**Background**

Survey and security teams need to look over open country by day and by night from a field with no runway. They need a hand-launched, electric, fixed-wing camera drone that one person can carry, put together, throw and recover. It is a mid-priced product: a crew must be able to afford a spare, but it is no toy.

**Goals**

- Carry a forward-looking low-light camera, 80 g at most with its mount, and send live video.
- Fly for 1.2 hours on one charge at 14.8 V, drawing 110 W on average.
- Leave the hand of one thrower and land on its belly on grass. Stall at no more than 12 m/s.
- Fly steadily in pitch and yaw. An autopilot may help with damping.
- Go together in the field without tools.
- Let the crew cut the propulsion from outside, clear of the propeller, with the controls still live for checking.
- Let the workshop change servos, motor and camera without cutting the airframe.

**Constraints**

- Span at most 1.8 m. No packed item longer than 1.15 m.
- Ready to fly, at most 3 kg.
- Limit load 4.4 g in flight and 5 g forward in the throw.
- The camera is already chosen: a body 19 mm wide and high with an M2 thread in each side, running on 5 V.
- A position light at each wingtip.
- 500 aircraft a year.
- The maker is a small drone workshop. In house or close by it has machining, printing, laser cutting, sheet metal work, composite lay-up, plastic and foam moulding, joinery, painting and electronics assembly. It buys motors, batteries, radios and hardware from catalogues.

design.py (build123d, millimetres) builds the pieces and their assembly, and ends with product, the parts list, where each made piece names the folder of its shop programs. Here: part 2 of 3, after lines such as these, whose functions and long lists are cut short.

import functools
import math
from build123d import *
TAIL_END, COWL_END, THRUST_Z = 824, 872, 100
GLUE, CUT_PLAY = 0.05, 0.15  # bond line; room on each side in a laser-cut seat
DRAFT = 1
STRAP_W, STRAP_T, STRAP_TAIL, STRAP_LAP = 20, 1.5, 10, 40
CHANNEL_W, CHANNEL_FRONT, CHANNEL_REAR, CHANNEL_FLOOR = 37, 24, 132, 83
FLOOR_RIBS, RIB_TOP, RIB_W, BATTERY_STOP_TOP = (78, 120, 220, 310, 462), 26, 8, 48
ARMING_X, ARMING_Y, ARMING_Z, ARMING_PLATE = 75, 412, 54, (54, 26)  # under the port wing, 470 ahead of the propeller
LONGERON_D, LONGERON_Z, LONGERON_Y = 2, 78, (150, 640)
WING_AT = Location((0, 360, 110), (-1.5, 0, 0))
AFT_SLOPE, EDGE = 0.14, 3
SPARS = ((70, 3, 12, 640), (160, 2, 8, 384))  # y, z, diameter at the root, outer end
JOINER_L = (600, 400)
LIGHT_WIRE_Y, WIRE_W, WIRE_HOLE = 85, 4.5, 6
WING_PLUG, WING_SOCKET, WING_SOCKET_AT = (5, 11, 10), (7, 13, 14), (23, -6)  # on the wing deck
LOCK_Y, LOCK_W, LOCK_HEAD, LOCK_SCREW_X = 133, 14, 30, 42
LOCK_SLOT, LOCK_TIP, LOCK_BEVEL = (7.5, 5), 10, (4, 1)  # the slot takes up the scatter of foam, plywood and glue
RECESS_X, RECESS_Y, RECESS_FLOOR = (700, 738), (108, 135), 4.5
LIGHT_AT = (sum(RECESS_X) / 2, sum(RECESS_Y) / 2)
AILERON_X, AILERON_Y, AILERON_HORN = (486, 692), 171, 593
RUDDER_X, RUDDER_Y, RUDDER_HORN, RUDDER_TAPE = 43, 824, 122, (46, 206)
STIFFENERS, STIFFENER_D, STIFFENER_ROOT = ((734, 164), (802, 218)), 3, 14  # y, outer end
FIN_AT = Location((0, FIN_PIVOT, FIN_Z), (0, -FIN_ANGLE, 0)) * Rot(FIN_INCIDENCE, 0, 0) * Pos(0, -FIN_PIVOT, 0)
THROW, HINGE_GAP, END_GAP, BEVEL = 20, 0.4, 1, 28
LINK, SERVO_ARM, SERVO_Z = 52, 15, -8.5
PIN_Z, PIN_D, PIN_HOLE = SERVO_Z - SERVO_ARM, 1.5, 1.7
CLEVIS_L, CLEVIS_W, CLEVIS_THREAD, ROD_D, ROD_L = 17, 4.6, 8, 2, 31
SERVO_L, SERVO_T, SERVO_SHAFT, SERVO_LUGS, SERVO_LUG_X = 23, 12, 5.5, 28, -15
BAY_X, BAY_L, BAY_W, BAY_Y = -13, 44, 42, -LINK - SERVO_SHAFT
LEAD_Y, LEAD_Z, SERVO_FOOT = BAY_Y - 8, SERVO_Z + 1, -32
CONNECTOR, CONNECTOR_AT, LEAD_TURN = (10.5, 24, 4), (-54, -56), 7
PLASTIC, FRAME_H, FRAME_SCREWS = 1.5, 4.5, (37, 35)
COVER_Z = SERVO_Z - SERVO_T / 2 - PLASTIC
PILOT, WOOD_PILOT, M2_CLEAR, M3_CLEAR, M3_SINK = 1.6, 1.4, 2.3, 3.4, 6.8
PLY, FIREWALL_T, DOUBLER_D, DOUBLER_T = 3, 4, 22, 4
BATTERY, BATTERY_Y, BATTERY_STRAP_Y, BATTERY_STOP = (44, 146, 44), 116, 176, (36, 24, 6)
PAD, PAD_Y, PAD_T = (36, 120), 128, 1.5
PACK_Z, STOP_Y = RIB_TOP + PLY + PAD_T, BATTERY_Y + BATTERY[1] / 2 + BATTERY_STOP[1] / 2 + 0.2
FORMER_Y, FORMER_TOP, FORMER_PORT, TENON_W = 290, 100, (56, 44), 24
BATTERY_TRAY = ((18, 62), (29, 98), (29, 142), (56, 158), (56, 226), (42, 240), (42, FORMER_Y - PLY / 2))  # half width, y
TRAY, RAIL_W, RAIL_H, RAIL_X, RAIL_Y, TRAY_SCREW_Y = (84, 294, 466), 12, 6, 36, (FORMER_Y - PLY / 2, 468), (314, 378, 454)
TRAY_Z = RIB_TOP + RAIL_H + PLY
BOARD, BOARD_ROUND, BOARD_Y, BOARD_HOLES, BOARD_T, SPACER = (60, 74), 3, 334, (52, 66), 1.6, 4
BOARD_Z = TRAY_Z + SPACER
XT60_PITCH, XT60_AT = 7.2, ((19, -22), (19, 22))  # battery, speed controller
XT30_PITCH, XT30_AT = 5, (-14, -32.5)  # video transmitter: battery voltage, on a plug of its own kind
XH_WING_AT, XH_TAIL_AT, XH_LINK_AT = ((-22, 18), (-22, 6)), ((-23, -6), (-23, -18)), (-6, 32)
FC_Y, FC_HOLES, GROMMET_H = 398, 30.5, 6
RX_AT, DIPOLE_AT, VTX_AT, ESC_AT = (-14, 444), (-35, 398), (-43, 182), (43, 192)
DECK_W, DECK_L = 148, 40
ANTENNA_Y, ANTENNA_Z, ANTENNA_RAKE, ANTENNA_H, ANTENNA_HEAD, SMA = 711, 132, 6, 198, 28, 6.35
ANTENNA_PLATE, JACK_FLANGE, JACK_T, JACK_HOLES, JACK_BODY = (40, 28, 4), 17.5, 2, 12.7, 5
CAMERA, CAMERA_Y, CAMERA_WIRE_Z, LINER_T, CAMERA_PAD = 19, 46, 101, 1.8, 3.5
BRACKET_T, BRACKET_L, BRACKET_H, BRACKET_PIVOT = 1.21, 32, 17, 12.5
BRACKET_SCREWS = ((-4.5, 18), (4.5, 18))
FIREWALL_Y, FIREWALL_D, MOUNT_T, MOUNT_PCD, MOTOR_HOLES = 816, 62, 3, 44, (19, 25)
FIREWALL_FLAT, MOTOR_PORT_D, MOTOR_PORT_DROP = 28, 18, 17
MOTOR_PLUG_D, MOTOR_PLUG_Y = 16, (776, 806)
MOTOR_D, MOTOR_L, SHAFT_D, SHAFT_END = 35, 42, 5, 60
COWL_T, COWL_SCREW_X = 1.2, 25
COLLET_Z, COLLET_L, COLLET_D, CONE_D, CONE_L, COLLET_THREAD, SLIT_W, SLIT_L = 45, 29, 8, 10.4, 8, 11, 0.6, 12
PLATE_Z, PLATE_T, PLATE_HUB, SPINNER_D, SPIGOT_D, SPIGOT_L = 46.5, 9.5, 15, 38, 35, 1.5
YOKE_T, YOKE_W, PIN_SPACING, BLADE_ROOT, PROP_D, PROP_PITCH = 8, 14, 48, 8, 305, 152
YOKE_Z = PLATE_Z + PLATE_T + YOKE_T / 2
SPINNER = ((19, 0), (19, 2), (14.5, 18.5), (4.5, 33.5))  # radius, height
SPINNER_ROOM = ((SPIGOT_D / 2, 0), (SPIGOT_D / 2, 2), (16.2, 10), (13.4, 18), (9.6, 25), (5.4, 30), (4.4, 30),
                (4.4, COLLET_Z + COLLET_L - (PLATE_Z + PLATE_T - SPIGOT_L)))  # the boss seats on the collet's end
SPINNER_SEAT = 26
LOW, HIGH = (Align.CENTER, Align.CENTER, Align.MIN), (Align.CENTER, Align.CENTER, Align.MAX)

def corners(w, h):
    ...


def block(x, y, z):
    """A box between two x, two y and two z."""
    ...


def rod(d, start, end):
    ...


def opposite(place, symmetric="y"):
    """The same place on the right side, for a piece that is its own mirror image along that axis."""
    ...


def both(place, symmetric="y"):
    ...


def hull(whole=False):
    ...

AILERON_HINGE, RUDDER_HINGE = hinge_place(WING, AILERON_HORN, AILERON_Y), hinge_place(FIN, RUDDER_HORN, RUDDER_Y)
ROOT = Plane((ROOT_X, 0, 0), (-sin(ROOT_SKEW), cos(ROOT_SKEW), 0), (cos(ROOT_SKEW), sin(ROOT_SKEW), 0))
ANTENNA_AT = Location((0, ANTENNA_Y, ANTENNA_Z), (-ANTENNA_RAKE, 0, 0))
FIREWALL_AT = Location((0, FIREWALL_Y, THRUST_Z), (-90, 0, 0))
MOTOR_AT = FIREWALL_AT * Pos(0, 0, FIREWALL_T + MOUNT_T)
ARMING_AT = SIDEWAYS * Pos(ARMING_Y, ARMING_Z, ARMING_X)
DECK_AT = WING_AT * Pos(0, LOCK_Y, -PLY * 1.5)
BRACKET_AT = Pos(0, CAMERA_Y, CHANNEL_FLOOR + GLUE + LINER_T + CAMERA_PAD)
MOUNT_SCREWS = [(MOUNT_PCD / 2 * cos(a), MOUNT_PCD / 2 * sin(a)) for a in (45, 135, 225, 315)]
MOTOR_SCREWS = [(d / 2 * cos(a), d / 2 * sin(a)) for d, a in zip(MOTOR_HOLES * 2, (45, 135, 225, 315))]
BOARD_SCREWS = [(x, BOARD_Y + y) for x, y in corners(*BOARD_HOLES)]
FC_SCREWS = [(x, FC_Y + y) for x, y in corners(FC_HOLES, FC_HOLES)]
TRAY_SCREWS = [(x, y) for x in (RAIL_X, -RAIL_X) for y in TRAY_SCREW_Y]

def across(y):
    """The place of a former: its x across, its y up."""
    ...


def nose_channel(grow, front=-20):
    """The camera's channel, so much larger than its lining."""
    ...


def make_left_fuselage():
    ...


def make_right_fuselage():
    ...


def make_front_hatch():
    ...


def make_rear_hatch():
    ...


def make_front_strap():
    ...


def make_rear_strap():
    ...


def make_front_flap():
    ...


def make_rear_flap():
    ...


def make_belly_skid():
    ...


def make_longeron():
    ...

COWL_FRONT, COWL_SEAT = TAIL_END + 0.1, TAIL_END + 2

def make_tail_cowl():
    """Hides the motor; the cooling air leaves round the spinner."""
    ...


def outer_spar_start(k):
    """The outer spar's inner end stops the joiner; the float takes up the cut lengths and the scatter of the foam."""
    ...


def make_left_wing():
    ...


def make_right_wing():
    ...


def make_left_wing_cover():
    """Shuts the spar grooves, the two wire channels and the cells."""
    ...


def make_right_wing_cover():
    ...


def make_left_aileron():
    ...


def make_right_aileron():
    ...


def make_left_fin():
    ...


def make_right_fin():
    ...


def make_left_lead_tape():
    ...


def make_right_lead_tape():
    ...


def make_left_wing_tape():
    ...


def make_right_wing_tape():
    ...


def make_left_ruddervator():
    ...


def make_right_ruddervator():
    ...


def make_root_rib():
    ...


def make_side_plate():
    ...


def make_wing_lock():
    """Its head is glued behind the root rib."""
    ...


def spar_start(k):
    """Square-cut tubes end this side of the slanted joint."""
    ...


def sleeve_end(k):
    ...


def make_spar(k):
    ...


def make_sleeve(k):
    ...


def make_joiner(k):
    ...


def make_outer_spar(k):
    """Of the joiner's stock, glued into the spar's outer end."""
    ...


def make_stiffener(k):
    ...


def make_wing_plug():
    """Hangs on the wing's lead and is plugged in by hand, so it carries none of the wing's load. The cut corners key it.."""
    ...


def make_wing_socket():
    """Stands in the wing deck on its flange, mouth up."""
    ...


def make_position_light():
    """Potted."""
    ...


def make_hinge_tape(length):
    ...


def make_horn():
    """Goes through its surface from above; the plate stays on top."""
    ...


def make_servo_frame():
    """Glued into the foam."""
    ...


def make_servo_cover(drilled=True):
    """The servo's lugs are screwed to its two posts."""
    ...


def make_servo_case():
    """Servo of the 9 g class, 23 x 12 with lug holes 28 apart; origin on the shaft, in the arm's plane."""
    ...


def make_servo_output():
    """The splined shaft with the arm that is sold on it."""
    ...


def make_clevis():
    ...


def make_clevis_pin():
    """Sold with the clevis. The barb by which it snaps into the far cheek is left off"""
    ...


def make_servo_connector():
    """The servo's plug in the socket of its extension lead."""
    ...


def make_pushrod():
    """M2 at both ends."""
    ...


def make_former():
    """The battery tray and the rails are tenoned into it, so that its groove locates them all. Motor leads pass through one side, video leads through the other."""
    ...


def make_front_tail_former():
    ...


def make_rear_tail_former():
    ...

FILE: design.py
def make_battery_tray():
    """Carries the pack, and beside it the speed controller and the video transmitter, in the air from the chin."""
    rear = BATTERY_TRAY[-1][1]
    with BuildPart() as part:
        with BuildSketch() as plan:
            Polygon(*BATTERY_TRAY, *((-x, y) for x, y in BATTERY_TRAY[::-1]), align=None)
            fillet(plan.vertices().filter_by_position(Axis.Y, 0, rear - 1), 6)
            with Locations((0, rear)):
                Rectangle(TENON_W, 2 * PLY)
            with Locations(*((way * (BATTERY[0] / 2 + 1.5), BATTERY_STRAP_Y) for way in (1, -1))):
                RectangleRounded(3.4, STRAP_W + 3, 1.2, mode=Mode.SUBTRACT)  # strap
            with Locations((0, STOP_Y)):
                Circle(T_NUTS[4][0] / 2 + CUT_PLAY + GLUE, mode=Mode.SUBTRACT)
            for x, y, w, length in ((0, 99, 20, 28), (0, 145, 20, 36), (0, 254, 60, 48), (*ESC_AT, 14, 44), (VTX_AT[0], ESC_AT[1], 14, 44)):
                with Locations((x, y)):
                    RectangleRounded(w, length, 6, mode=Mode.SUBTRACT)
        extrude(amount=PLY)
    return part.part


def make_battery_stop():
    """Screwed down behind the pack, it takes the throw."""
    with BuildPart() as part:
        with BuildSketch():
            RectangleRounded(*BATTERY_STOP[:2], 4)
            SlotOverall(*LOCK_SLOT, rotation=90, mode=Mode.SUBTRACT)
        extrude(amount=BATTERY_STOP[2])
    return part.part


def make_battery_pad():
    with BuildPart() as part:
        with BuildSketch():
            RectangleRounded(*PAD, 4)
        extrude(amount=PAD_T)
    return part.part


def make_avionics_tray():
    width, front, rear = TRAY
    with BuildPart() as part:
        with BuildSketch():
            with Locations((0, (front + rear) / 2)):
                RectangleRounded(width, rear - front, 6)
            with Locations(*BOARD_SCREWS, *FC_SCREWS):
                Circle(M3_CLEAR / 2, mode=Mode.SUBTRACT)
            with Locations(*TRAY_SCREWS):
                Circle(M2_CLEAR / 2, mode=Mode.SUBTRACT)
            for x, y, w, length in ((0, BOARD_Y, 58, 52), (0, FC_Y, 46, 18), (12, RX_AT[1] - 4, 28, 34)):
                with Locations((x, y)):
                    RectangleRounded(w, length, 5, mode=Mode.SUBTRACT)
        extrude(amount=PLY)
    return part.part


def make_rail():
    with BuildPart() as part:
        add(block((-RAIL_W / 2, RAIL_W / 2), RAIL_Y, (0, RAIL_H)))
        with Locations(*((0, y, RAIL_H) for y in TRAY_SCREW_Y)):
            Hole(WOOD_PILOT / 2)
    return part.part


def make_wing_deck():
    with BuildPart() as part:
        with BuildSketch():
            RectangleRounded(DECK_W, DECK_L, 3)
            with Locations((LOCK_SCREW_X, 0), (-LOCK_SCREW_X, 0)):
                Circle(T_NUTS[4][0] / 2 + CUT_PLAY + GLUE, mode=Mode.SUBTRACT)
            with Locations(*((way * WING_SOCKET_AT[0], WING_SOCKET_AT[1]) for way in (1, -1))):
                Rectangle(WING_SOCKET[0] + 2 * CUT_PLAY, WING_SOCKET[1] + 2 * CUT_PLAY, mode=Mode.SUBTRACT)
        extrude(amount=PLY)
    return part.part


def make_deck_doubler():
    """Gives the T-nut its length, two diameters of the nylon thumb screw."""
    with BuildPart() as part:
        with BuildSketch():
            Circle(DOUBLER_D / 2)
            Circle(T_NUTS[4][0] / 2, mode=Mode.SUBTRACT)
        extrude(amount=DOUBLER_T)
    return part.part


def make_antenna_plate():
    with BuildPart() as part:
        with BuildSketch():
            RectangleRounded(*ANTENNA_PLATE[:2], 3)
            Circle(JACK_BODY / 2 + 0.25, mode=Mode.SUBTRACT)
            with Locations(*corners(JACK_HOLES, JACK_HOLES)):
                Circle(WOOD_PILOT / 2, mode=Mode.SUBTRACT)  # SMA jack with a four-hole flange
        extrude(amount=ANTENNA_PLATE[2])
    return part.part


def make_arming_plate():
    """Takes an XT60 panel socket."""
    with BuildPart() as part:
        with BuildSketch():
            RectangleRounded(*ARMING_PLATE, 3)
            Rectangle(XT60[0] + 2 * CUT_PLAY, XT60[1] + 2 * CUT_PLAY, mode=Mode.SUBTRACT)
            with GridLocations(PANEL_HOLES, 0, 2, 1):
                Circle(M3_CLEAR / 2, mode=Mode.SUBTRACT)
        extrude(amount=PLY)
    return part.part


def make_firewall():
    with BuildPart() as part:
        with BuildSketch():
            Circle(FIREWALL_D / 2)
            with Locations((0, -FIREWALL_FLAT)):
                Rectangle(FIREWALL_D, 10, align=(Align.CENTER, Align.MAX), mode=Mode.SUBTRACT)  # the flat that clocks it
            with Locations(*MOUNT_SCREWS):
                Circle(T_NUTS[3][0] / 2, mode=Mode.SUBTRACT)
            with Locations((0, MOTOR_PORT_DROP)):
                Circle(MOTOR_PORT_D / 2, mode=Mode.SUBTRACT)  # the motor's plug passes through
            with Locations((0, -15)):
                Circle(6.5, mode=Mode.SUBTRACT)  # air
            with Locations((14, 0), (-14, 0)):
                Circle(4, mode=Mode.SUBTRACT)
            with Locations((COWL_SCREW_X, 0), (-COWL_SCREW_X, 0)):
                Circle(WOOD_PILOT / 2, mode=Mode.SUBTRACT)
        extrude(amount=FIREWALL_T)
    return part.part


# ---------------------------------------------------------------- camera and electrics

def make_camera_tray(drilled=True):
    """The dark lining of the nose channel."""
    floor = CHANNEL_FLOOR + GLUE + LINER_T
    with BuildPart() as part:
        add(nose_channel(0, CHANNEL_FRONT))
        add(hull(True), mode=Mode.INTERSECT)
        add(nose_channel(-LINER_T), mode=Mode.SUBTRACT)
        with BuildSketch(Plane.XY.offset(floor)):
            with Locations(*((x, CAMERA_Y + y) for x, y in BRACKET_SCREWS)):
                Circle(2.2)
            with Locations((0, CAMERA_Y - 4)):
                Rectangle(14, 1.1)
        extrude(amount=CAMERA_PAD, taper=DRAFT)  # bosses and a rib under the bracket
        with Locations(*((x, CAMERA_Y + y, floor + CAMERA_PAD) for x, y in BRACKET_SCREWS)):
            Hole(PILOT / 2, CAMERA_PAD + LINER_T)
        if drilled:
            add(rod(WIRE_HOLE, (0, CHANNEL_REAR - 4, CAMERA_WIRE_Z), (0, CHANNEL_REAR + 2, CAMERA_WIRE_Z)), mode=Mode.SUBTRACT)
    return part.part


BRACKET_W, BRACKET_FRONT, BRACKET_ROUND = CAMERA + 2 * BRACKET_T, -9, 3


def make_camera_bracket():
    """Takes a 19 mm camera by its M2 side screws."""
    with BuildPart() as part:
        with BuildSketch(Plane.XZ.offset(-BRACKET_FRONT)):
            with Locations((0, BRACKET_H)):
                RectangleRounded(BRACKET_W, 2 * BRACKET_H, 2 * BRACKET_T)
                RectangleRounded(CAMERA, 2 * (BRACKET_H - BRACKET_T), BRACKET_T, mode=Mode.SUBTRACT)
                Rectangle(40, 40, align=(Align.CENTER, Align.MIN), mode=Mode.SUBTRACT)
        extrude(amount=-BRACKET_L)
        fillet(part.edges().filter_by(Axis.X).group_by(Axis.Z)[-1], BRACKET_ROUND)
        with Locations(*BRACKET_SCREWS):
            Hole(M2_CLEAR / 2)
        add(rod(M2_CLEAR, (-20, 0, BRACKET_PIVOT), (20, 0, BRACKET_PIVOT)), mode=Mode.SUBTRACT)
    return part.part


def make_camera():
    with BuildPart() as part:
        add(block((-CAMERA / 2, CAMERA / 2), (-7, 10), (-CAMERA / 2, CAMERA / 2)))
        fillet(part.edges().filter_by(Axis.Y), 2)
        add([rod(15, (0, -7, 0), (0, -11, 0)), rod(12, (0, -11, 0), (0, -15, 0)), rod(14, (0, -15, 0), (0, -20, 0))])  # M12 lens
        add([rod(2, (way * CAMERA / 2, 0, 0), (way * (CAMERA / 2 - 4), 0, 0)) for way in (1, -1)], mode=Mode.SUBTRACT)
        add(rod(11, (0, -18.5, 0), (0, -21, 0)), mode=Mode.SUBTRACT)
    return part.part


def make_camera_glass():
    with BuildPart() as part:
        with BuildSketch(Plane.XZ):
            with BuildLine():
                Polyline((0, 2.6), (0, 0), (5.5, 0), (5.5, 1))
                RadiusArc((5.5, 1), (0, 2.6), -10.5)
            make_face()
        revolve()
    return part.part


def make_battery():
    """Eight 21700 cells of 5 Ah and 25 A, two by two and two long, in a sleeve."""
    with BuildPart() as part:
        Box(*BATTERY, align=LOW)
        fillet(part.edges().filter_by(Axis.Y), 10)
    return part.part


def make_battery_strap():
    height = BATTERY[2] + PAD_T + PLY
    with BuildPart() as part:
        for grow, mode in ((STRAP_T, Mode.ADD), (0, Mode.SUBTRACT)):
            with BuildSketch(Plane.XZ) as loop:
                with Locations((0, height / 2)):
                    Rectangle(BATTERY[0] + 2 * grow, height + 2 * grow)
                fillet(loop.vertices().group_by(Axis.Y)[-1], 10 + grow)
                fillet(loop.vertices().group_by(Axis.Y)[0], 0.2 + grow)
            extrude(amount=STRAP_W / 2, both=True, mode=mode)
    return part.part


def make_power_board():
    """Current shunt, two 5 V converters and the fused outlets."""
    with BuildPart() as part:
        with BuildSketch():
            RectangleRounded(*BOARD, BOARD_ROUND)
            with Locations(*corners(*BOARD_HOLES)):
                Circle(3.2 / 2, mode=Mode.SUBTRACT)
            with Locations(*XT60_AT):
                with GridLocations(XT60_PITCH, 0, 2, 1):
                    Circle(4.5 / 2, mode=Mode.SUBTRACT)
            with Locations(XT30_AT):
                with GridLocations(XT30_PITCH, 0, 2, 1):
                    Circle(2.7 / 2, mode=Mode.SUBTRACT)
        extrude(amount=BOARD_T)
    return part.part


XT60, XT30, XT_GRIP, XH_H = (15.6, 8.2, 16), (10.2, 5.2, 10), 8, 7
PANEL_FLANGE, PANEL_HOLES, PANEL_SINK = (34, 16, 2.5), 25, 8.5


def make_xt(size, plug):
    """XT60 or XT30. The socket stands on z = 0; the plug is drawn in its place above. Two cut corners key them."""
    width, depth, height = size
    wall, mouth = depth / 4, (height * 0.55, height)
    with BuildPart() as part:
        for less, z, mode in ((0, (height, height + XT_GRIP), Mode.ADD), (wall + 0.1, mouth, Mode.ADD)) if plug else ((0, (0, height), Mode.ADD), (wall, mouth, Mode.SUBTRACT)):
            with BuildSketch(Plane.XY.offset(z[0])) as outline:
                Rectangle(width - less, depth - less)
                chamfer(outline.vertices().group_by(Axis.X)[-1], 0.3 * (depth - less))
            extrude(amount=z[1] - z[0], mode=mode)
    return part.part


def make_arming_socket():
    """XT60 panel socket in the speed controller's plus lead."""
    with BuildPart() as part:
        with BuildSketch(Plane.XY.offset(PANEL_SINK + PLY)):
            RectangleRounded(*PANEL_FLANGE[:2], 4)
            Rectangle(XT60[0] - 1.6, XT60[1] - 1.6, mode=Mode.SUBTRACT)
            with GridLocations(PANEL_HOLES, 0, 2, 1):
                Circle(M3_CLEAR / 2, mode=Mode.SUBTRACT)
        extrude(amount=PANEL_FLANGE[2])
        add(make_xt(XT60, False))
    return part.part


def make_arming_plug():
    """Its two pins are bridged."""
    with BuildPart() as part:
        add(make_xt(XT60, True))
        with BuildSketch(Plane.XZ):
            with Locations((0, XT60[2] + XT_GRIP + 4)):
                SlotOverall(18, 14, rotation=90)
                SlotOverall(10, 7, rotation=90, mode=Mode.SUBTRACT)
        extrude(amount=1.75, both=True)
    return part.part


def make_motor_connector():
    """The motor's MT60 plug in the loom's socket. They fit one way only, and come out through the firewall with the motor.."""
    length = MOTOR_PLUG_Y[1] - MOTOR_PLUG_Y[0]
    with BuildPart() as part:
        with BuildSketch() as outline:
            RegularPolygon(MOTOR_PLUG_D / 2 + 3.5, 3, rotation=90)
            fillet(outline.vertices(), 3.5)
        extrude(amount=length)
        chamfer(part.edges().group_by(Axis.Z)[0], 1)
    return part.part


def make_xh(poles, plug):
    """JST XH at 2.5 pitch."""
    width = 2.5 * poles + 2.4
    with BuildPart() as part:
        if plug:
            add([block((-width / 2 + 0.9, width / 2 - 0.9), (-2, 2), (2, XH_H + 3)), block((-1, 1), (-2.8, -2), (2, XH_H + 3))])
        else:
            Box(width, 5.8, XH_H, align=LOW)
            add([block((-width / 2 + 0.85, width / 2 - 0.85), (-2.05, 2.05), (2, XH_H)), block((-1.05, 1.05), (-3, -2), (2, XH_H))], mode=Mode.SUBTRACT)
    return part.part


def make_flight_controller():
    """30.5 mm hole pattern; four sockets, processor, gyroscope, memory card."""
    with BuildPart() as part:
        with BuildSketch():
            RectangleRounded(38, 38, 3)
            with Locations(*corners(FC_HOLES, FC_HOLES)):
                Circle(2, mode=Mode.SUBTRACT)
        extrude(amount=BOARD_T)
        with Locations((0, 0, BOARD_T)):
            with PolarLocations(15.5, 4):
                Box(5, 20, 4.4, align=LOW)
            with Locations((-4, 3)):
                Box(10, 10, 1.4, align=LOW)
            with Locations((7, -6), (7, 4), (-5, -8)):
                Box(3.5, 3.5, 1, align=LOW)
        Box(15, 14, 1.8, align=HIGH)
    return part.part


def make_grommet():
    with BuildPart() as part:
        Cylinder(3, GROMMET_H, align=LOW)
        add(rod(8, (0, 0, GROMMET_H / 2), (0, 0, GROMMET_H / 2 + BOARD_T)) - rod(4, (0, 0, 0), (0, 0, GROMMET_H)), mode=Mode.SUBTRACT)
        Cylinder(3.1 / 2, GROMMET_H, align=LOW, mode=Mode.SUBTRACT)
    return part.part


def module(width, length, height, fins=0):
    with BuildPart() as part:
        Box(width, length, height, align=LOW)
        fillet(part.edges().filter_by(Axis.Z), 1.5)
        if fins:
            with Locations((0, 0, height)):
                with GridLocations(width / (fins + 1), 0, fins, 1):
                    Box(1.2, length - 8, 3, align=LOW)
    return part.part


ESC, VTX, RX, GPS = (26, 60, 10), (26, 36, 6), (14, 22, 4), (28, 28, 6)


def make_satellite_receiver():
    with BuildPart() as part:
        add(module(*GPS))
        with Locations((0, 0, GPS[2])):
            Box(25, 25, 4, align=LOW)  # patch antenna
    return part.part


def make_dipole():
    """A sleeve dipole on a foot. It stands upright, so that it hears alike on every heading."""
    with BuildPart() as part:
        Box(12, 12, 4.5, align=LOW)
        add([rod(4.5, (0, 0, 0), (0, 0, 42)), rod(2, (0, 0, 0), (0, 0, 80))])
    return part.part


JACK_TOP, JACK_FOOT = ANTENNA_PLATE[2] + JACK_T + 9.5, -8


def make_antenna_jack():
    """SMA jack with a four-hole flange. Unscrewed from above, it lifts out with its coaxial lead."""
    with BuildPart() as part:
        with BuildSketch(Plane.XY.offset(ANTENNA_PLATE[2])):
            RectangleRounded(JACK_FLANGE, JACK_FLANGE, 1)
            with Locations(*corners(JACK_HOLES, JACK_HOLES)):
                Circle(2.6 / 2, mode=Mode.SUBTRACT)
        extrude(amount=JACK_T)
        add([rod(SMA, (0, 0, ANTENNA_PLATE[2]), (0, 0, JACK_TOP)), rod(JACK_BODY, (0, 0, JACK_FOOT), (0, 0, JACK_TOP))])
    return part.part


def make_antenna():
    """SMA plug and semi-rigid stem."""
    with BuildPart() as part:
        with BuildSketch(Plane.XY.offset(JACK_TOP - 5)):
            RegularPolygon(4, 6, major_radius=False)
        extrude(amount=11)
        add(rod(3.6, (0, 0, JACK_TOP + 5), (0, 0, ANTENNA_H - ANTENNA_HEAD)))
        add(rod(SMA, (0, 0, JACK_TOP - 5), (0, 0, JACK_TOP)), mode=Mode.SUBTRACT)
    return part.part


def make_antenna_boot():
    foot = JACK_TOP + 6
    with BuildPart() as part:
        with BuildSketch(Plane.XZ):
            Polygon((1.8, foot), (6.5, foot), (6.5, 29), (2.6, 52), (1.8, 52), align=None)
        revolve()
    return part.part


def make_antenna_head():
    with BuildPart() as part:
        add(rod(23, (0, 0, ANTENNA_H - ANTENNA_HEAD), (0, 0, ANTENNA_H)))
        fillet(part.edges().filter_by(GeomType.CIRCLE), 4)
    return part.part


# ---------------------------------------------------------------- drive

def make_motor_mount():
    """The cross mount that is sold with a motor with M3 holes at 19 and 25."""
    with BuildPart() as part:
        with BuildSketch() as cross:
            for angle in (45, 135):
                SlotCenterToCenter(MOUNT_PCD, 10, rotation=angle)
            fillet(cross.vertices().sort_by_distance((0, 0, 0))[:4], 4)
            Circle(10 / 2, mode=Mode.SUBTRACT)
            with Locations(*MOUNT_SCREWS, *MOTOR_SCREWS):
                Circle(M3_CLEAR / 2, mode=Mode.SUBTRACT)
        extrude(amount=MOUNT_T)
        with Locations(*(Location((x, y, 0), (180, 0, 0)) for x, y in MOTOR_SCREWS)):
            CounterSinkHole(M3_CLEAR / 2, M3_SINK / 2, counter_sink_angle=90)
    return part.part


BEARING_Z, CORE_Z, TEETH, MAGNETS = (0, 28), (11, 31), 12, 14
BEARING_SEAT = 10.99  # N7, for the 685 bearing


def make_motor_stator():
    with BuildPart() as part:
        Cylinder(MOTOR_D / 2, 6, align=LOW)
        Cylinder(7, BEARING_Z[1] + 5, align=LOW)
        with BuildSketch(Plane.XY.offset(CORE_Z[0])):
            Circle(14.2)
            Circle(13.1, mode=Mode.SUBTRACT)
            with PolarLocations(13.6, TEETH, start_angle=180 / TEETH):
                Rectangle(3, 1.6, mode=Mode.SUBTRACT)
            Circle(8.5)
            with PolarLocations(11, TEETH):
                Rectangle(5.4, 2.4)
        extrude(amount=CORE_Z[1] - CORE_Z[0])
        add([rod(9.5, (0, 0, 0), (0, 0, 40)), *(rod(BEARING_SEAT, (0, 0, z), (0, 0, z + 5)) for z in BEARING_Z)], mode=Mode.SUBTRACT)
        add([rod(3, (x, y, 0), (x, y, 6)) for x, y in MOTOR_SCREWS], mode=Mode.SUBTRACT)
        with Locations((0, -13, 0), (13.5, 0, 0), (-13.5, 0, 0)):
            Cylinder(2.8, 6, align=LOW, mode=Mode.SUBTRACT)  # air
    return part.part


def make_motor_coil():
    with BuildPart() as part:
        with BuildSketch(Plane.YZ.offset(8.6)):
            with Locations((0, sum(CORE_Z) / 2)):
                SlotOverall(CORE_Z[1] - CORE_Z[0] + 5, 4.2, rotation=90)
                Rectangle(2.4, CORE_Z[1] - CORE_Z[0], mode=Mode.SUBTRACT)
        extrude(amount=4.2)
    return part.part


def make_motor_rotor():
    r, hub = MOTOR_D / 2, BEARING_Z[1] + 5
    with BuildPart() as part:
        with BuildSketch(Plane.XZ):
            Polygon((0, -2), (2.5, -2), (2.5, -0.75), (2, -0.75), (2, 0), (2.5, 0), (2.5, hub), (3.4, hub), (3.4, 35), (6, 37), (r - 1.2, 37), (r - 1.2, 7), (r, 7),
                    (r, 38), (r - 2, 40), (7, 40), (6, MOTOR_L), (SHAFT_D / 2, MOTOR_L), (SHAFT_D / 2, SHAFT_END - 0.3), (SHAFT_D / 2 - 0.3, SHAFT_END), (0, SHAFT_END), align=None)
        revolve()
        with BuildSketch(Plane.XY.offset(CORE_Z[0])):
            with PolarLocations(15.6, MAGNETS):
                Rectangle(2, 5.2)
        extrude(amount=CORE_Z[1] - CORE_Z[0])
        with Locations((0, 0, 36)):
            with PolarLocations(11.3, 5):
                Cylinder(3.4, 6, align=LOW, mode=Mode.SUBTRACT)  # air
    return part.part


# The hub is sold as one balanced set: collet, back plate, yoke, washer, nut, cone and the blades' shank screws
COLLET_BORE, COLLET_TAP = SHAFT_END - COLLET_Z + 1.5, 8


def make_collet():
    """It slides on the 5 h6 motor shaft."""
    with BuildPart() as part:
        with BuildSketch(Plane.XZ):
            Polygon((SHAFT_D / 2, 0), (CONE_D / 2, 0), (COLLET_D / 2, CONE_L), (COLLET_D / 2, COLLET_L - 0.8), (COLLET_D / 2 - 0.8, COLLET_L), (1.5, COLLET_L),
                    (1.5, COLLET_L - COLLET_TAP), (1.25, COLLET_L - COLLET_TAP), (1.25, COLLET_BORE + 0.7), (SHAFT_D / 2, COLLET_BORE), align=None)
        revolve()
        Box(2 * CONE_D, SLIT_W, SLIT_L, align=LOW, mode=Mode.SUBTRACT)
    return part.part


PLATE_MOUTH = CONE_D - (CONE_D - COLLET_D) * (PLATE_Z - COLLET_Z) / CONE_L
PLATE_BORE, PLATE_FLANGE = COLLET_D + 0.1, PLATE_T - 2 * SPIGOT_L
PLATE_CONE = (PLATE_MOUTH - PLATE_BORE) * CONE_L / (CONE_D - COLLET_D)


def make_back_plate():
    with BuildPart() as part:
        with BuildSketch(Plane.XZ):
            Polygon((PLATE_MOUTH / 2, 0), (PLATE_HUB / 2, 0), (PLATE_HUB / 2, PLATE_FLANGE), (SPINNER_D / 2, PLATE_FLANGE), (SPINNER_D / 2, PLATE_T - SPIGOT_L),
                    (SPIGOT_D / 2 - GLUE, PLATE_T - SPIGOT_L), (SPIGOT_D / 2 - GLUE, PLATE_T), (SPIGOT_D / 2 - 1.2, PLATE_T), (SPIGOT_D / 2 - 1.2, PLATE_FLANGE + 1.2),
                    (PLATE_HUB / 2, PLATE_FLANGE + 1.2), (PLATE_HUB / 2, PLATE_T), (PLATE_BORE / 2, PLATE_T), (PLATE_BORE / 2, PLATE_CONE), align=None)
        revolve()
    return part.part


FORK_X, FORK_W, FORK_PIN, BLADE_PIN = (PIN_SPACING - BLADE_ROOT) / 2 - 0.2, BLADE_ROOT + 0.2, 3.03, 3.05
BLADE_SCREW_L, BLADE_SHANK = 20, 13  # the plain shank reaches through the blade into the far cheek


def make_yoke():
    """A fork at each end for a blade root of 8 on a 3 mm pin."""
    with BuildPart() as part:
        with BuildSketch(Plane.XZ):
            SlotCenterToCenter(PIN_SPACING, YOKE_T)
            with GridLocations(PIN_SPACING, 0, 2, 1):
                Circle(FORK_PIN / 2, mode=Mode.SUBTRACT)
        extrude(amount=YOKE_W / 2, both=True)
        with GridLocations(2 * FORK_X + 20, 0, 2, 1):
            Box(20, FORK_W, 2 * YOKE_T, mode=Mode.SUBTRACT)
        Hole(PLATE_BORE / 2)
        with GridLocations(PIN_SPACING / 2, 0, 2, 1):
            Hole(4)
    return part.part


SPINNER_SLOT = (YOKE_W + 0.4, SPIGOT_L + YOKE_T + 0.3)


def make_spinner():
    height = SPINNER[-1][1]
    with BuildPart() as part:
        with BuildSketch(Plane.XZ):
            with BuildLine():
                Line(*SPINNER[:2])
                ThreePointArc(*SPINNER[1:])
                Polyline(SPINNER[-1], (3, height), (3, SPINNER_SEAT), (M3_CLEAR / 2, SPINNER_SEAT), (M3_CLEAR / 2, SPINNER_ROOM[-1][1]), *SPINNER_ROOM[::-1], SPINNER[0])
            make_face()
        revolve()
        Box(2 * SPINNER_D, *SPINNER_SLOT, align=LOW, mode=Mode.SUBTRACT)
    return part.part


BLADE = ((5, 6.6, 6), (15, 15, 5), (30, 25, 3.6), (58, 28, 2.8), (88, 23, 2), (114, 14, 1.4), ((PROP_D - PIN_SPACING) / 2, 5, 0.9))  # from the pin, chord, thickness


def make_blade():
    """Folds aft about its pin; the square heel stops it open. It pushes when it turns anticlockwise, seen from behind, which keeps the hub nut tight."""
    half = BLADE_ROOT / 2
    with BuildPart() as part:
        for x, chord, thick in BLADE:
            with BuildSketch(Plane.YZ.offset(x)):
                Ellipse(chord / 2, thick / 2, rotation=-math.degrees(math.atan(PROP_PITCH / (2 * math.pi * (x + PIN_SPACING / 2)))))
        loft()
        with BuildSketch(Plane.XZ):
            with BuildLine():
                Polyline((-half, 0), (-half, -half), (9, -half), (9, half), (0, half))
                RadiusArc((0, half), (-half, 0), -half)
            make_face()
            Circle(BLADE_PIN / 2, mode=Mode.SUBTRACT)
        extrude(amount=half, both=True)
    return part.part


# ---------------------------------------------------------------- standard parts

T_NUTS = {3: (4.2, 9, 3.5), 4: (5.5, 15, 6.8)}  # barrel, flange, length; the prongs that bite into the plywood are left off


def screw(d, length, head, height, key=0):
    with BuildPart() as part:
        Cylinder(head / 2, height, align=LOW)
        fillet(part.edges().sort_by(Axis.Z)[-1], 0.3 if key else height / 2)
        Cylinder(d / 2, length, align=HIGH)
        with BuildSketch(Plane.XY.offset(height)):
            if key:
                RegularPolygon(key / 2, 6, major_radius=False)
            else:
                Rectangle(head / 2, head / 8)
                Rectangle(head / 8, head / 2)
        extrude(amount=-height / 2, mode=Mode.SUBTRACT)
    return part.part


def countersunk_screw(length):
    with BuildPart() as part:
        Cone(1.5, 3.36, 1.86, align=HIGH)
        Cylinder(1.5, length, align=HIGH)
    return part.part


def nut(d, flats, height, collar=0.0):
    with BuildPart() as part:
        with BuildSketch():
            RegularPolygon(flats / 2, 6, major_radius=False)
        extrude(amount=height)
        Cylinder(flats / 2 - 0.15, height + collar, align=LOW)
        Hole(d / 2)
    return part.part


def ring(outside, bore, height):
    with BuildPart() as part:
        Cylinder(outside / 2, height, align=LOW)
        Hole(bore / 2)
    return part.part


def t_nut(d):
    barrel, flange, length = T_NUTS[d]
    with BuildPart() as part:
        Cylinder(barrel / 2, length, align=LOW)
        Cylinder(flange / 2, 1, align=HIGH)
        Hole(d / 2)
    return part.part


def make_thumb_screw(length):
    with BuildPart() as part:
        Cylinder(4, 6, align=LOW)
        with Locations((0, 0, 6)):
            Cylinder(8, 3.5, align=LOW)
        Cylinder(2, length, align=HIGH)
    return part.part


def make_circlip():
    with BuildPart() as part:
        add(ring(9, 4, 0.7))
        Box(6, 3.3, 2, align=(Align.MIN, Align.CENTER, Align.CENTER), mode=Mode.SUBTRACT)
    return part.part


if __name__ == "__main__":
    ALONG_X, ALONG_Y, FLIP = Rot(0, 90, 0), Rot(-90, 0, 0), Rot(180, 0, 0)
    RIGHT_FIN_AT = opposite(FIN_AT, "x")
    hinges = [WING_AT * AILERON_HINGE, FIN_AT * RUDDER_HINGE]

    def controls(place, symmetric="y"):
        """Left aileron, right aileron, left ruddervator, right ruddervator."""
        return [at for hinge in hinges for at in both(hinge * place, symmetric)]

    def each_control(places):
        return [at for copies in zip(*map(controls, places)) for at in copies]

    bay, link_ends = Pos(BAY_X, BAY_Y, COVER_Z), (Pos(0, -LINK, 0), Rot(0, 0, 180))
    tape = lambda span, horn: Pos(sum(span) / 2 - horn, 0, 0) * Rot(-math.degrees(math.atan(AFT_SLOPE)), 0, 0)
    aileron_tape = (AILERON_X[0] + END_GAP, AILERON_X[1] - END_GAP)
    spar_at = lambda k, x: WING_AT * Pos(x, *SPARS[k][:2]) * ALONG_X
    plug_at = DECK_AT * Pos(*WING_SOCKET_AT, PLY)

    arming_socket_at, stop_at = ARMING_AT * Pos(0, 0, -PANEL_SINK), Pos(0, STOP_Y, RIB_TOP)
    board_top = Pos(0, BOARD_Y, BOARD_Z + BOARD_T)
    keyed = lambda at: board_top * Pos(*at) * Rot(0, 0, 180)  # the XT30's cut corners lie over its minus pad, and each XH has its key aft, with pin 1 to starboard
    camera_at = BRACKET_AT * Pos(0, 0, BRACKET_PIVOT)
    light_at = WING_AT * Pos(*LIGHT_AT, RECESS_FLOOR)
    shelf_z, fc_z = RIB_TOP + PLY, TRAY_Z + GROMMET_H / 2
    blades = [MOTOR_AT * Rot(0, 0, a) * Pos(PIN_SPACING / 2, 0, YOKE_Z) for a in (0, 180)]
    spinner_at = MOTOR_AT * Pos(0, 0, PLATE_Z + PLATE_T - SPIGOT_L)
    nut_z = YOKE_Z + YOKE_T / 2
    many = lambda places, piece: [place * piece for place in places]
    tapping_6, tapping_8, pan_m3 = screw(2, 6, 3.8, 1.6), screw(2, 8, 3.8, 1.6), screw(3, 14, 5.6, 2.4)
    lock_nut = nut(3, 5.5, 2.4, 1.6)

    assembly = Compound(children=[
        Location() * make_left_fuselage(),  # Left fuselage-1
        Location() * make_right_fuselage(),  # Right fuselage-1
        Location() * make_front_hatch(),  # Front hatch-1
        Location() * make_rear_hatch(),  # Rear hatch-1
        Location() * make_front_strap(),  # Front strap-1
        Location() * make_rear_strap(),  # Rear strap-1
        Location() * make_front_flap(),  # Front flap-1
        Location() * make_rear_flap(),  # Rear flap-1
        Location() * make_belly_skid(),  # Belly skid-1
        Location() * make_tail_cowl(),  # Tail cowl-1
        *many([FIREWALL_AT * Pos(way * COWL_SCREW_X, 0, COWL_SEAT - FIREWALL_Y) for way in (1, -1)], screw(2, 10, 3.8, 1.6)),  # Cowl screw
        *many(both(Pos(0, 0, LONGERON_Z), "z"), make_longeron()),  # Longeron
        across(FORMER_Y) * make_former(),  # Former-1
        across(STIFFENERS[0][0]) * make_front_tail_former(),  # Front tail former-1
        across(STIFFENERS[1][0]) * make_rear_tail_former(),  # Rear tail former-1
        FIREWALL_AT * make_firewall(),  # Firewall-1
        *many([FIREWALL_AT * Pos(*at) for at in MOUNT_SCREWS], t_nut(3)),  # Firewall nut
        Pos(0, 0, RIB_TOP) * make_battery_tray(),  # Battery tray-1
        Pos(0, PAD_Y, shelf_z) * make_battery_pad(),  # Battery pad-1
        Pos(0, BATTERY_Y, PACK_Z) * make_battery(),  # Battery-1
        Pos(0, BATTERY_STRAP_Y, RIB_TOP) * make_battery_strap(),  # Battery strap-1
        stop_at * Pos(0, 0, PLY) * make_battery_stop(),  # Battery stop-1
        stop_at * Pos(0, 0, PLY + BATTERY_STOP[2]) * make_thumb_screw(16),  # Stop screw-1
        ARMING_AT * make_arming_plate(),  # Arming plate-1
        arming_socket_at * make_arming_socket(),  # Arming socket-1
        arming_socket_at * make_arming_plug(),  # Arming plug-1
        *many([ARMING_AT * Pos(way * PANEL_HOLES / 2, 0, PLY + PANEL_FLANGE[2]) for way in (1, -1)], screw(3, 12, 5.6, 2.4)),  # Arming screw
        *many([ARMING_AT * Pos(way * PANEL_HOLES / 2, 0, 0) * FLIP for way in (1, -1)], lock_nut),  # Arming nut
        *many([Pos(x, 0, RIB_TOP) for x in (RAIL_X, -RAIL_X)], make_rail()),  # Rail
        Pos(0, 0, TRAY_Z - PLY) * make_avionics_tray(),  # Avionics tray-1
        *many([Pos(*at, TRAY_Z) for at in TRAY_SCREWS], tapping_8),  # Tray screw
        *many([Pos(*at, TRAY_Z) for at in BOARD_SCREWS], ring(6, 3.2, SPACER)),  # Spacer
        Pos(0, BOARD_Y, BOARD_Z) * make_power_board(),  # Power board-1
        *many([Pos(*at, BOARD_Z + BOARD_T) for at in BOARD_SCREWS] + [Pos(*at, TRAY_Z + GROMMET_H) for at in FC_SCREWS], pan_m3),  # Board screw
        *many([Pos(*at, TRAY_Z - PLY) * FLIP for at in BOARD_SCREWS + FC_SCREWS], lock_nut),  # Board nut
        *many([board_top * Pos(*at) for at in XT60_AT], make_xt(XT60, False)),  # Power socket
        *many([board_top * Pos(*at) for at in XT60_AT], make_xt(XT60, True)),  # Power plug
        *many(map(keyed, XH_TAIL_AT), make_xh(3, False)),  # Lead socket
        *many(map(keyed, XH_TAIL_AT), make_xh(3, True)),  # Lead plug
        *many(map(keyed, XH_WING_AT), make_xh(4, False)),  # Wing lead socket
        *many(map(keyed, XH_WING_AT), make_xh(4, True)),  # Wing lead plug
        keyed(XT30_AT) * make_xt(XT30, False),  # Video socket-1
        keyed(XT30_AT) * make_xt(XT30, True),  # Video plug-1
        keyed(XH_LINK_AT) * make_xh(8, False),  # Link socket-1
        keyed(XH_LINK_AT) * make_xh(8, True),  # Link plug-1
        *many([Pos(*at, TRAY_Z) for at in FC_SCREWS], make_grommet()),  # Grommet
        Pos(0, FC_Y, fc_z) * make_flight_controller(),  # Flight controller-1
        Pos(*RX_AT, TRAY_Z) * module(*RX),  # Radio receiver-1
        Pos(*DIPOLE_AT, TRAY_Z) * make_dipole(),  # Dipole-1
        Pos(*VTX_AT, shelf_z) * module(*VTX, fins=6),  # Video transmitter-1
        Pos(*ESC_AT, shelf_z) * module(*ESC, fins=6),  # Speed controller-1
        Pos(0, MOTOR_PLUG_Y[0], THRUST_Z - MOTOR_PORT_DROP) * ALONG_Y * make_motor_connector(),  # Motor connector-1
        DECK_AT * make_wing_deck(),  # Wing deck-1
        DECK_AT * Pos(0, 0, PLY) * make_satellite_receiver(),  # Satellite receiver-1
        *many([*both(DECK_AT * Pos(LOCK_SCREW_X, 0, -DOUBLER_T)), stop_at * Pos(0, 0, -DOUBLER_T)], make_deck_doubler()),  # Deck doubler
        *many([*both(DECK_AT * Pos(LOCK_SCREW_X, 0, -DOUBLER_T)), stop_at * Pos(0, 0, -DOUBLER_T)], t_nut(4)),  # Deck nut
        *many(both(DECK_AT * Pos(LOCK_SCREW_X, 0, 2 * PLY)), make_thumb_screw(12)),  # Thumb screw
        ANTENNA_AT * make_antenna_plate(),  # Antenna plate-1
        ANTENNA_AT * make_antenna_jack(),  # Antenna jack-1
        *many([ANTENNA_AT * Pos(*at, ANTENNA_PLATE[2] + JACK_T) for at in corners(JACK_HOLES, JACK_HOLES)], tapping_6),  # Jack screw
        ANTENNA_AT * make_antenna(),  # Antenna-1
        ANTENNA_AT * make_antenna_boot(),  # Antenna boot-1
        ANTENNA_AT * make_antenna_head(),  # Antenna head-1
        Location() * make_camera_tray(),  # Camera tray-1
        BRACKET_AT * make_camera_bracket(),  # Camera bracket-1
        *many([BRACKET_AT * Pos(*at, BRACKET_T) for at in BRACKET_SCREWS], tapping_6),  # Bracket screw
        camera_at * make_camera(),  # Camera-1
        camera_at * Pos(0, -18.5, 0) * Rot(90, 0, 0) * make_camera_glass(),  # Camera glass-1
        *many(both(camera_at * Pos(BRACKET_W / 2, 0, 0) * ALONG_X), screw(2, 4, 4, 1.6)),  # Camera screw
        *many(both(WING_AT * Location(ROOT.offset(-PLY / 2)), "z"), make_side_plate()),  # Side plate
        *many(both(plug_at), make_wing_socket()),  # Wing socket
        spar_at(0, -sleeve_end(0)) * make_sleeve(0),  # Main sleeve-1
        spar_at(1, -sleeve_end(1)) * make_sleeve(1),  # Rear sleeve-1
        spar_at(0, -JOINER_L[0] / 2) * make_joiner(0),  # Main joiner-1
        spar_at(1, -JOINER_L[1] / 2) * make_joiner(1),  # Rear joiner-1
        WING_AT * make_left_wing(),  # Left wing-1
        WING_AT * make_right_wing(),  # Right wing-1
        WING_AT * make_left_wing_cover(),  # Left wing cover-1
        WING_AT * make_right_wing_cover(),  # Right wing cover-1
        WING_AT * make_left_aileron(),  # Left aileron-1
        WING_AT * make_right_aileron(),  # Right aileron-1
        *many(both(spar_at(0, spar_start(0))), make_spar(0)),  # Main spar
        *many(both(spar_at(1, spar_start(1))), make_spar(1)),  # Rear spar
        *many(both(spar_at(0, outer_spar_start(0))), make_outer_spar(0)),  # Main outer spar
        *many(both(spar_at(1, outer_spar_start(1))), make_outer_spar(1)),  # Rear outer spar
        WING_AT * make_left_wing_tape(),  # Left wing tape-1
        WING_AT * make_right_wing_tape(),  # Right wing tape-1
        *many(both(WING_AT * Location(ROOT.offset(PLY / 2)), "z"), make_root_rib()),  # Root rib
        *many(both(WING_AT * Pos(0, LOCK_Y, 0), "z"), make_wing_lock()),  # Wing lock
        *many(both(plug_at), make_wing_plug()),  # Wing plug
        *many(both(light_at), make_position_light()),  # Position light
        FIN_AT * make_left_fin(),  # Left fin-1
        RIGHT_FIN_AT * make_right_fin(),  # Right fin-1
        FIN_AT * make_left_lead_tape(),  # Left lead tape-1
        RIGHT_FIN_AT * make_right_lead_tape(),  # Right lead tape-1
        FIN_AT * make_left_ruddervator(),  # Left ruddervator-1
        RIGHT_FIN_AT * make_right_ruddervator(),  # Right ruddervator-1
        *many(both(FIN_AT * Pos(STIFFENER_ROOT, STIFFENERS[0][0], 0) * ALONG_X), make_stiffener(0)),  # Front stiffener
        *many(both(FIN_AT * Pos(STIFFENER_ROOT, STIFFENERS[1][0], 0) * ALONG_X), make_stiffener(1)),  # Rear stiffener
        *many(both(hinges[0] * tape(aileron_tape, AILERON_HORN)), make_hinge_tape(aileron_tape[1] - aileron_tape[0])),  # Aileron tape
        *many(both(hinges[1] * tape(RUDDER_TAPE, RUDDER_HORN)), make_hinge_tape(RUDDER_TAPE[1] - RUDDER_TAPE[0])),  # Ruddervator tape
        *many(both(hinges[0], "x"), make_horn()),  # Aileron horn
        *many(both(hinges[1], "x"), make_horn()),  # Ruddervator horn
        *many(controls(bay * Pos(0, 0, PLASTIC)), make_servo_frame()),  # Servo frame
        *many(controls(bay), make_servo_cover()),  # Servo cover
        *many(each_control([bay * Pos(*at) * FLIP for at in corners(*FRAME_SCREWS)]), tapping_6),  # Cover screw
        *many(controls(Pos(0, -LINK, SERVO_Z), "z"), make_servo_case()),  # Servo case
        *many(controls(Pos(0, -LINK, SERVO_Z)), make_servo_output()),  # Servo output
        *many(each_control([Pos(SERVO_LUG_X + 2, BAY_Y + way * SERVO_LUGS / 2, SERVO_Z) * ALONG_X for way in (1, -1)]), tapping_8),  # Servo screw
        *many(controls(Pos(0, -(LINK + ROD_L) / 2, PIN_Z) * ALONG_Y), make_pushrod()),  # Pushrod
        *many([at * end for at in controls(Pos(0, 0, PIN_Z), "x") for end in link_ends], make_clevis()),  # Clevis
        *many([at * end * Pos(0, CLEVIS_L, 0) * ALONG_Y for at in controls(Pos(0, 0, PIN_Z), "x") for end in link_ends], nut(ROD_D, 4, 1.6)),  # Rod nut
        *many(each_control([Pos(0, y, PIN_Z) * ALONG_X for y in (-LINK, 0)]), make_clevis_pin()),  # Clevis pin
        *many(controls(Pos(*CONNECTOR_AT, LEAD_Z), "x"), make_servo_connector()),  # Servo connector
        MOTOR_AT * Pos(0, 0, -MOUNT_T) * make_motor_mount(),  # Motor mount-1
        *many([MOTOR_AT * Pos(*at) for at in MOUNT_SCREWS], screw(3, 8, 5.5, 3, 2.5)),  # Mount screw
        *many([MOTOR_AT * Pos(*at, -MOUNT_T + 0.04) * FLIP for at in MOTOR_SCREWS], countersunk_screw(8)),  # Motor screw
        MOTOR_AT * make_motor_stator(),  # Motor stator-1
        *many([MOTOR_AT * Rot(0, 0, 360 / TEETH * k) for k in range(TEETH)], make_motor_coil()),  # Motor coil
        MOTOR_AT * make_motor_rotor(),  # Motor rotor-1
        *many([MOTOR_AT * Pos(0, 0, z) for z in BEARING_Z], ring(11, 7, 5)),  # Bearing outer ring
        *many([MOTOR_AT * Pos(0, 0, z) for z in BEARING_Z], ring(6.9, SHAFT_D, 5)),  # Bearing inner ring
        MOTOR_AT * Pos(0, 0, -0.72) * make_circlip(),  # Circlip-1
        MOTOR_AT * Pos(0, 0, COLLET_Z) * make_collet(),  # Collet-1
        MOTOR_AT * Pos(0, 0, PLATE_Z) * make_back_plate(),  # Back plate-1
        MOTOR_AT * Pos(0, 0, YOKE_Z) * make_yoke(),  # Yoke-1
        MOTOR_AT * Pos(0, 0, nut_z) * ring(16, 8.4, 1.6),  # Hub washer-1
        MOTOR_AT * Pos(0, 0, nut_z + 1.6) * nut(8, 13, 6.8),  # Hub nut-1
        spinner_at * make_spinner(),  # Spinner-1
        spinner_at * Pos(0, 0, SPINNER_SEAT) * screw(3, 12, 5.5, 3, 2.5),  # Spinner screw-1
        *many(blades, make_blade()),  # Blade
        *many([at * ALONG_Y * Pos(0, 0, YOKE_W / 2) for at in blades], screw(3, BLADE_SCREW_L, 5.5, 3, 2.5)),  # Blade screw
        *many([at * Rot(90, 0, 0) * Pos(0, 0, YOKE_W / 2) for at in blades], lock_nut),  # Blade nut
    ])

    def point(place, *at):
        return [round(v, 3) for v in (place * Pos(*at)).position]

    def way(place, *toward):
        return [round(v, 6) for v in ((place * Pos(*toward)).position - place.position).normalized()]

    def copies(name, *numbers):
        return [f"{name}-{k}" for k in numbers]

    def made(name, material, finish, **more):
        return {name: {"folder": name.lower().replace(" ", "_"), "material": material, "finish": finish, **more}}

    def bought(name, what, material, finish, grams, **more):
        return {name: {"bought": what, "material": material, "finish": finish, "grams": grams, **more}}

    def thread(male, d, pitch, start, end):
        return {"male": male, "d": d, "pitch": pitch, "from": list(start), "to": list(end)}

    def put(names, toward=None, travel=30, **more):
        return {"put": [names] if isinstance(names, str) else names, **({"from": list(toward), "travel": travel} if toward else {}), **more}

    OLIVE, CARBON, BLACK, ALLOY = "#8d9472 paint", "#1c1c1e plastic", "black plastic", "aluminium"
    MOTOR = "brushless outrunner motor 3542, 600 rpm/V, 14.8 V, 35 A peak"
    SERVO = "metal-gear micro servo 5 V, 0.8 A stall, 0.22 N m, with arm and 50 mm lead"
    HUB, ARMING = "folding propeller spinner set 38 mm, for a 5 mm shaft and 8 mm blade roots", "XT60 panel connector 60 A with its arming plug"
    WING_CONNECTOR = "keyed wire connector, 4 poles, 3 A"
    ANTENNA, NIGHT_CAMERA, CLEVIS = "video whip antenna, SMA", "low-light camera 19 mm, 5 V 1 W, M12 lens", "nylon clevis M2 with its snap pin"
    pieces = {}
    for name in ("Left fuselage", "Right fuselage", "Front hatch", "Rear hatch", *(f"{side} {what}" for what in ("wing", "wing cover", "aileron", "fin", "ruddervator") for side in ("Left", "Right"))):
        pieces |= made(name, "foam", OLIVE)
    for name in ("Former", "Front tail former", "Rear tail former", "Firewall", "Battery tray", "Avionics tray", "Wing deck", "Deck doubler", "Antenna plate", "Battery stop"):
        pieces |= made(name, "plywood", "plywood")
    for entry in (
        made("Root rib", "plywood", OLIVE), made("Side plate", "plywood", OLIVE), made("Arming plate", "plywood", OLIVE), made("Rail", "spruce", "spruce"),
        made("Wing lock", "ABS", BLACK), made("Battery pad", "foam", "black rubber"), made("Tail cowl", "ASA", OLIVE), made("Camera tray", "ASA", "#2b3134 plastic"),
        made("Aileron horn", "PA6", "#3a3d36 plastic", folder="horn"), made("Ruddervator horn", "PA6", "#8d9472 plastic", folder="horn"),
        made("Servo frame", "ASA", BLACK), made("Servo cover", "ASA", "#8d9472 plastic"),
        made("Pushrod", "stainless steel 304", "stainless steel"), made("Camera bracket", "aluminium 5052-H32", ALLOY),
        made("Power board", "FR4", "green"),
        bought("Motor mount", "cross mount for a 35 mm motor, holes at 19 and 25", "aluminium", ALLOY, 6.3),
        bought("Back plate", HUB, "aluminium", ALLOY, 6.8), bought("Yoke", HUB, "aluminium", ALLOY, 10.5), bought("Spinner", HUB, "PA6", "#dfe3e0 plastic", 4),
        bought("Collet", HUB, "aluminium", ALLOY, 3.1,
               threads=[thread(True, 8, 1.25, (0, 0, COLLET_L), (0, 0, COLLET_L - COLLET_THREAD)), thread(False, 3, 0.5, (0, 0, COLLET_L), (0, 0, COLLET_L - COLLET_TAP))]),
        bought("Hub washer", HUB, "aluminium", ALLOY, 0.6), bought("Hub nut", HUB, "aluminium", ALLOY, 1.8, threads=[thread(False, 8, 1.25, (0, 0, 0), (0, 0, 6.8))]),
        bought("Blade screw", HUB, "steel", "blackened steel", 1.6, threads=[thread(True, 3, 0.5, (0, 0, -BLADE_SCREW_L), (0, 0, -BLADE_SHANK))]),
        bought("Front strap", "hook webbing 20 x 130", "fabric", "#3c3a40 fabric", 1.6), bought("Rear strap", "hook webbing 20 x 105", "fabric", "#3c3a40 fabric", 1.3),
        bought("Front flap", "loop webbing 20 x 130", "fabric", "#3c3a40 fabric", 1.6), bought("Rear flap", "loop webbing 20 x 105", "fabric", "#3c3a40 fabric", 1.3),
        bought("Battery strap", "hook-and-loop strap 20 x 220", "fabric", "black fabric", 2.5),
        bought("Belly skid", "self-adhesive protective film 60 x 350", "PET", "#8d9472 plastic", 7, flexible=True),
        bought("Aileron tape", "glass-fibre hinge tape 14 x 204", "PET", OLIVE, 0.5, flexible=True), bought("Ruddervator tape", "glass-fibre hinge tape 14 x 160", "PET", OLIVE, 0.4, flexible=True),
        *(bought(f"{side} {what} tape", "glass-fibre tape 29 x 53", "PET", OLIVE, 0.2, flexible=True) for side in ("Left", "Right") for what in ("lead", "wing")),
        bought("Longeron", "carbon rod 2 x 495", "carbon fibre", CARBON, 2.4, flexible=True),
        bought("Main spar", "carbon tube 12 x 10 x 253", "carbon fibre", CARBON, 13.4), bought("Rear spar", "carbon tube 8 x 6 x 160", "carbon fibre", CARBON, 5.4),
        bought("Main outer spar", "carbon tube 10 x 8 x 337, ground 0.15 under", "carbon fibre", CARBON, 13.5),
        bought("Rear outer spar", "carbon tube 6 x 4 x 181, ground 0.15 under", "carbon fibre", CARBON, 4.1),
        bought("Main sleeve", "carbon tube 12 x 10 x 178", "carbon fibre", CARBON, 9.5), bought("Rear sleeve", "carbon tube 8 x 6 x 164", "carbon fibre", CARBON, 5.5),
        bought("Main joiner", "carbon tube 10 x 8 x 600, ground 0.15 under", "carbon fibre", CARBON, 24), bought("Rear joiner", "carbon tube 6 x 4 x 400, ground 0.15 under", "carbon fibre", CARBON, 9),
        bought("Front stiffener", "carbon rod 3 x 150", "carbon fibre", CARBON, 1.6), bought("Rear stiffener", "carbon rod 3 x 204", "carbon fibre", CARBON, 2.2),
        bought("Battery", "lithium-ion battery pack 4S2P 21700, 14.8 V 10000 mAh 50 A, with protection and thermistor", "PVC", "#23407a plastic", 600),
        bought("Flight controller", "flight controller 5 V 1.5 W with gyroscope, accelerometer and barometer", "FR4", "#1d3f8a plastic", 9),
        bought("Speed controller", "brushless speed controller 60 A 14.8 V with brake", "aluminium", BLACK, 42),
        bought("Radio receiver", "radio receiver 5 V 0.5 W", "FR4", BLACK, 3), bought("Dipole", "receiver sleeve dipole antenna", "PVC", BLACK, 1.5),
        bought("Video transmitter", "video transmitter 14.8 V 4 W", "aluminium", "#8a1f1f paint", 14),
        bought("Satellite receiver", "satellite receiver with compass 5 V 0.3 W", "FR4", "#c9a27a plastic", 14),
        bought("Position light", "potted LED position light IP67 5 V 0.3 W", "PC", "#c8c6d2 plastic", 1),
        bought("Camera", NIGHT_CAMERA, "ABS", BLACK, 11, threads=[thread(False, 2, 0.4, (s * CAMERA / 2, 0, 0), (s * (CAMERA / 2 - 4), 0, 0)) for s in (1, -1)]),
        bought("Camera glass", NIGHT_CAMERA, "glass", "clear", 0.5),
        bought("Antenna", ANTENNA, "brass", "#6f7d6c plastic", 7, threads=[thread(False, SMA, 0.706, (0, 0, JACK_TOP - 5), (0, 0, JACK_TOP))]),
        bought("Antenna boot", ANTENNA, "PVC", "#d5dacb plastic", 2), bought("Antenna head", ANTENNA, "ABS", "#e6eadf plastic", 4),
        bought("Antenna jack", "SMA jack with a four-hole flange", "brass", "#d5dacb paint", 6, threads=[thread(True, SMA, 0.706, (0, 0, JACK_TOP), (0, 0, JACK_TOP - 8))]),
        bought("Power socket", "XT60 connector 60 A", "PA6", "yellow plastic", 3.3), bought("Power plug", "XT60 connector 60 A", "PA6", "yellow plastic", 3.3),
        bought("Lead socket", "JST XH connector, 3 poles, 3 A", "PA6", "white plastic", 0.3), bought("Lead plug", "JST XH connector, 3 poles, 3 A", "PA6", "white plastic", 0.3),
        bought("Link socket", "JST XH connector, 8 poles, 3 A", "PA6", "white plastic", 0.7), bought("Link plug", "JST XH connector, 8 poles, 3 A", "PA6", "white plastic", 0.7),
        bought("Wing lead socket", "JST XH connector, 4 poles, 3 A", "PA6", "white plastic", 0.4), bought("Wing lead plug", "JST XH connector, 4 poles, 3 A", "PA6", "white plastic", 0.4),
        bought("Video socket", "XT30 connector 15 A", "PA6", "yellow plastic", 0.9), bought("Video plug", "XT30 connector 15 A", "PA6", "yellow plastic", 0.9),
        bought("Wing socket", WING_CONNECTOR, "PA6", BLACK, 1), bought("Wing plug", WING_CONNECTOR, "PA6", BLACK, 1),
        bought("Arming socket", ARMING, "PA6", "yellow plastic", 5), bought("Arming plug", ARMING, "PA6", "red plastic", 5),
        bought("Motor connector", "MT60 keyed connector, plug and socket, 3 poles, 60 A", "PA6", "yellow plastic", 7),
        bought("Grommet", "damping grommet M3 x 6", "silicone", "blue rubber", 0.1), bought("Spacer", "nylon spacer 6 x 3.2 x 4", "PA6", "white plastic", 0.1),
        bought("Firewall nut", "pronged T-nut M3", "steel", "zinc steel", 0.6, threads=[thread(False, 3, 0.5, (0, 0, T_NUTS[3][2]), (0, 0, -1))]),
        bought("Deck nut", "pronged T-nut M4", "brass", "brass", 2, threads=[thread(False, 4, 0.7, (0, 0, T_NUTS[4][2]), (0, 0, -1))]),
        bought("Thumb screw", "knurled thumb screw DIN 464 M4x12, nylon", "PA6", "white plastic", 1.3, threads=[thread(True, 4, 0.7, (0, 0, 0), (0, 0, -12))]),
        bought("Stop screw", "knurled thumb screw DIN 464 M4x16, nylon", "PA6", "white plastic", 1.4, threads=[thread(True, 4, 0.7, (0, 0, 0), (0, 0, -16))]),
        bought("Servo case", SERVO, "ABS", "#22305e plastic", 9), bought("Servo output", SERVO, "PA6", "white plastic", 1.5),
        bought("Clevis pin", CLEVIS, "steel", "zinc steel", 0.1), bought("Servo connector", "keyed servo connector, plug and socket, 3 poles at 2.54, 3 A", "PA6", BLACK, 1),
        bought("Clevis", CLEVIS, "PA6", "white plastic", 0.3, threads=[thread(False, 2, 0.4, (0, CLEVIS_L, 0), (0, CLEVIS_L - CLEVIS_THREAD, 0))]),
        bought("Motor stator", MOTOR, "steel", "blackened steel", 46, threads=[thread(False, 3, 0.5, (x, y, 0), (x, y, 6)) for x, y in MOTOR_SCREWS]),
        bought("Motor coil", MOTOR, "copper", "copper", 2.2), bought("Motor rotor", MOTOR, "steel", "blackened steel", 56),
        bought("Blade", "folding pusher propeller blade 12 x 6", "PA6-GF30", "#1b1f2b plastic", 8),
    ):
        pieces |= entry
    pieces |= {name: {"bought": size} for name, size in {
        "Cowl screw": "TAPPING 2x10", "Tray screw": "TAPPING 2x8", "Bracket screw": "TAPPING 2x6", "Cover screw": "TAPPING 2x6", "Servo screw": "TAPPING 2x8",
        "Jack screw": "TAPPING 2x6", "Arming screw": "ISO7045 M3x12", "Arming nut": "ISO10511 M3",
        "Board screw": "ISO7045 M3x14", "Board nut": "ISO10511 M3", "Camera screw": "ISO7045 M2x4", "Rod nut": "ISO4032 M2",
        "Mount screw": "ISO4762 M3x8", "Motor screw": "ISO10642 M3x8", "Bearing outer ring": "BEARING 685", "Bearing inner ring": "BEARING 685", "Circlip": "DIN6799 4",
        "Spinner screw": "ISO4762 M3x12", "Blade nut": "ISO10511 M3"}.items()}

    UP, DOWN, AFT, FORWARD, LEFT, RIGHT = (0, 0, 1), (0, 0, -1), (0, 1, 0), (0, -1, 0), (1, 0, 0), (-1, 0, 0)
    HALVES = ("Left fuselage-1", "Right fuselage-1")
    BOARD_SOCKETS = [*(copy for name in ("Power socket", "Lead socket", "Wing lead socket") for copy in copies(name, 1, 2)), "Video socket-1", "Link socket-1"]
    bodies = {"frame": [], "rotor": ["Motor rotor-1", "Circlip-1", "Collet-1", "Back plate-1", "Yoke-1", "Hub washer-1", "Hub nut-1", "Spinner-1", "Spinner screw-1",
                                     *(copy for name in ("Bearing inner ring", "Blade screw", "Blade nut") for copy in copies(name, 1, 2))]}
    joints = [{"name": "propeller", "type": "hinge", "on": "frame", "moves": "rotor", "at": point(MOTOR_AT, 0, 0, 16), "axis": AFT}]
    drives = [{"joint": "propeller", "by": ["Motor stator-1", "Motor rotor-1"], "rated": 0.3, "peak": 0.45, "speed": 53280, "brake": False}]  # 16 N of thrust at 21 A
    loops = []
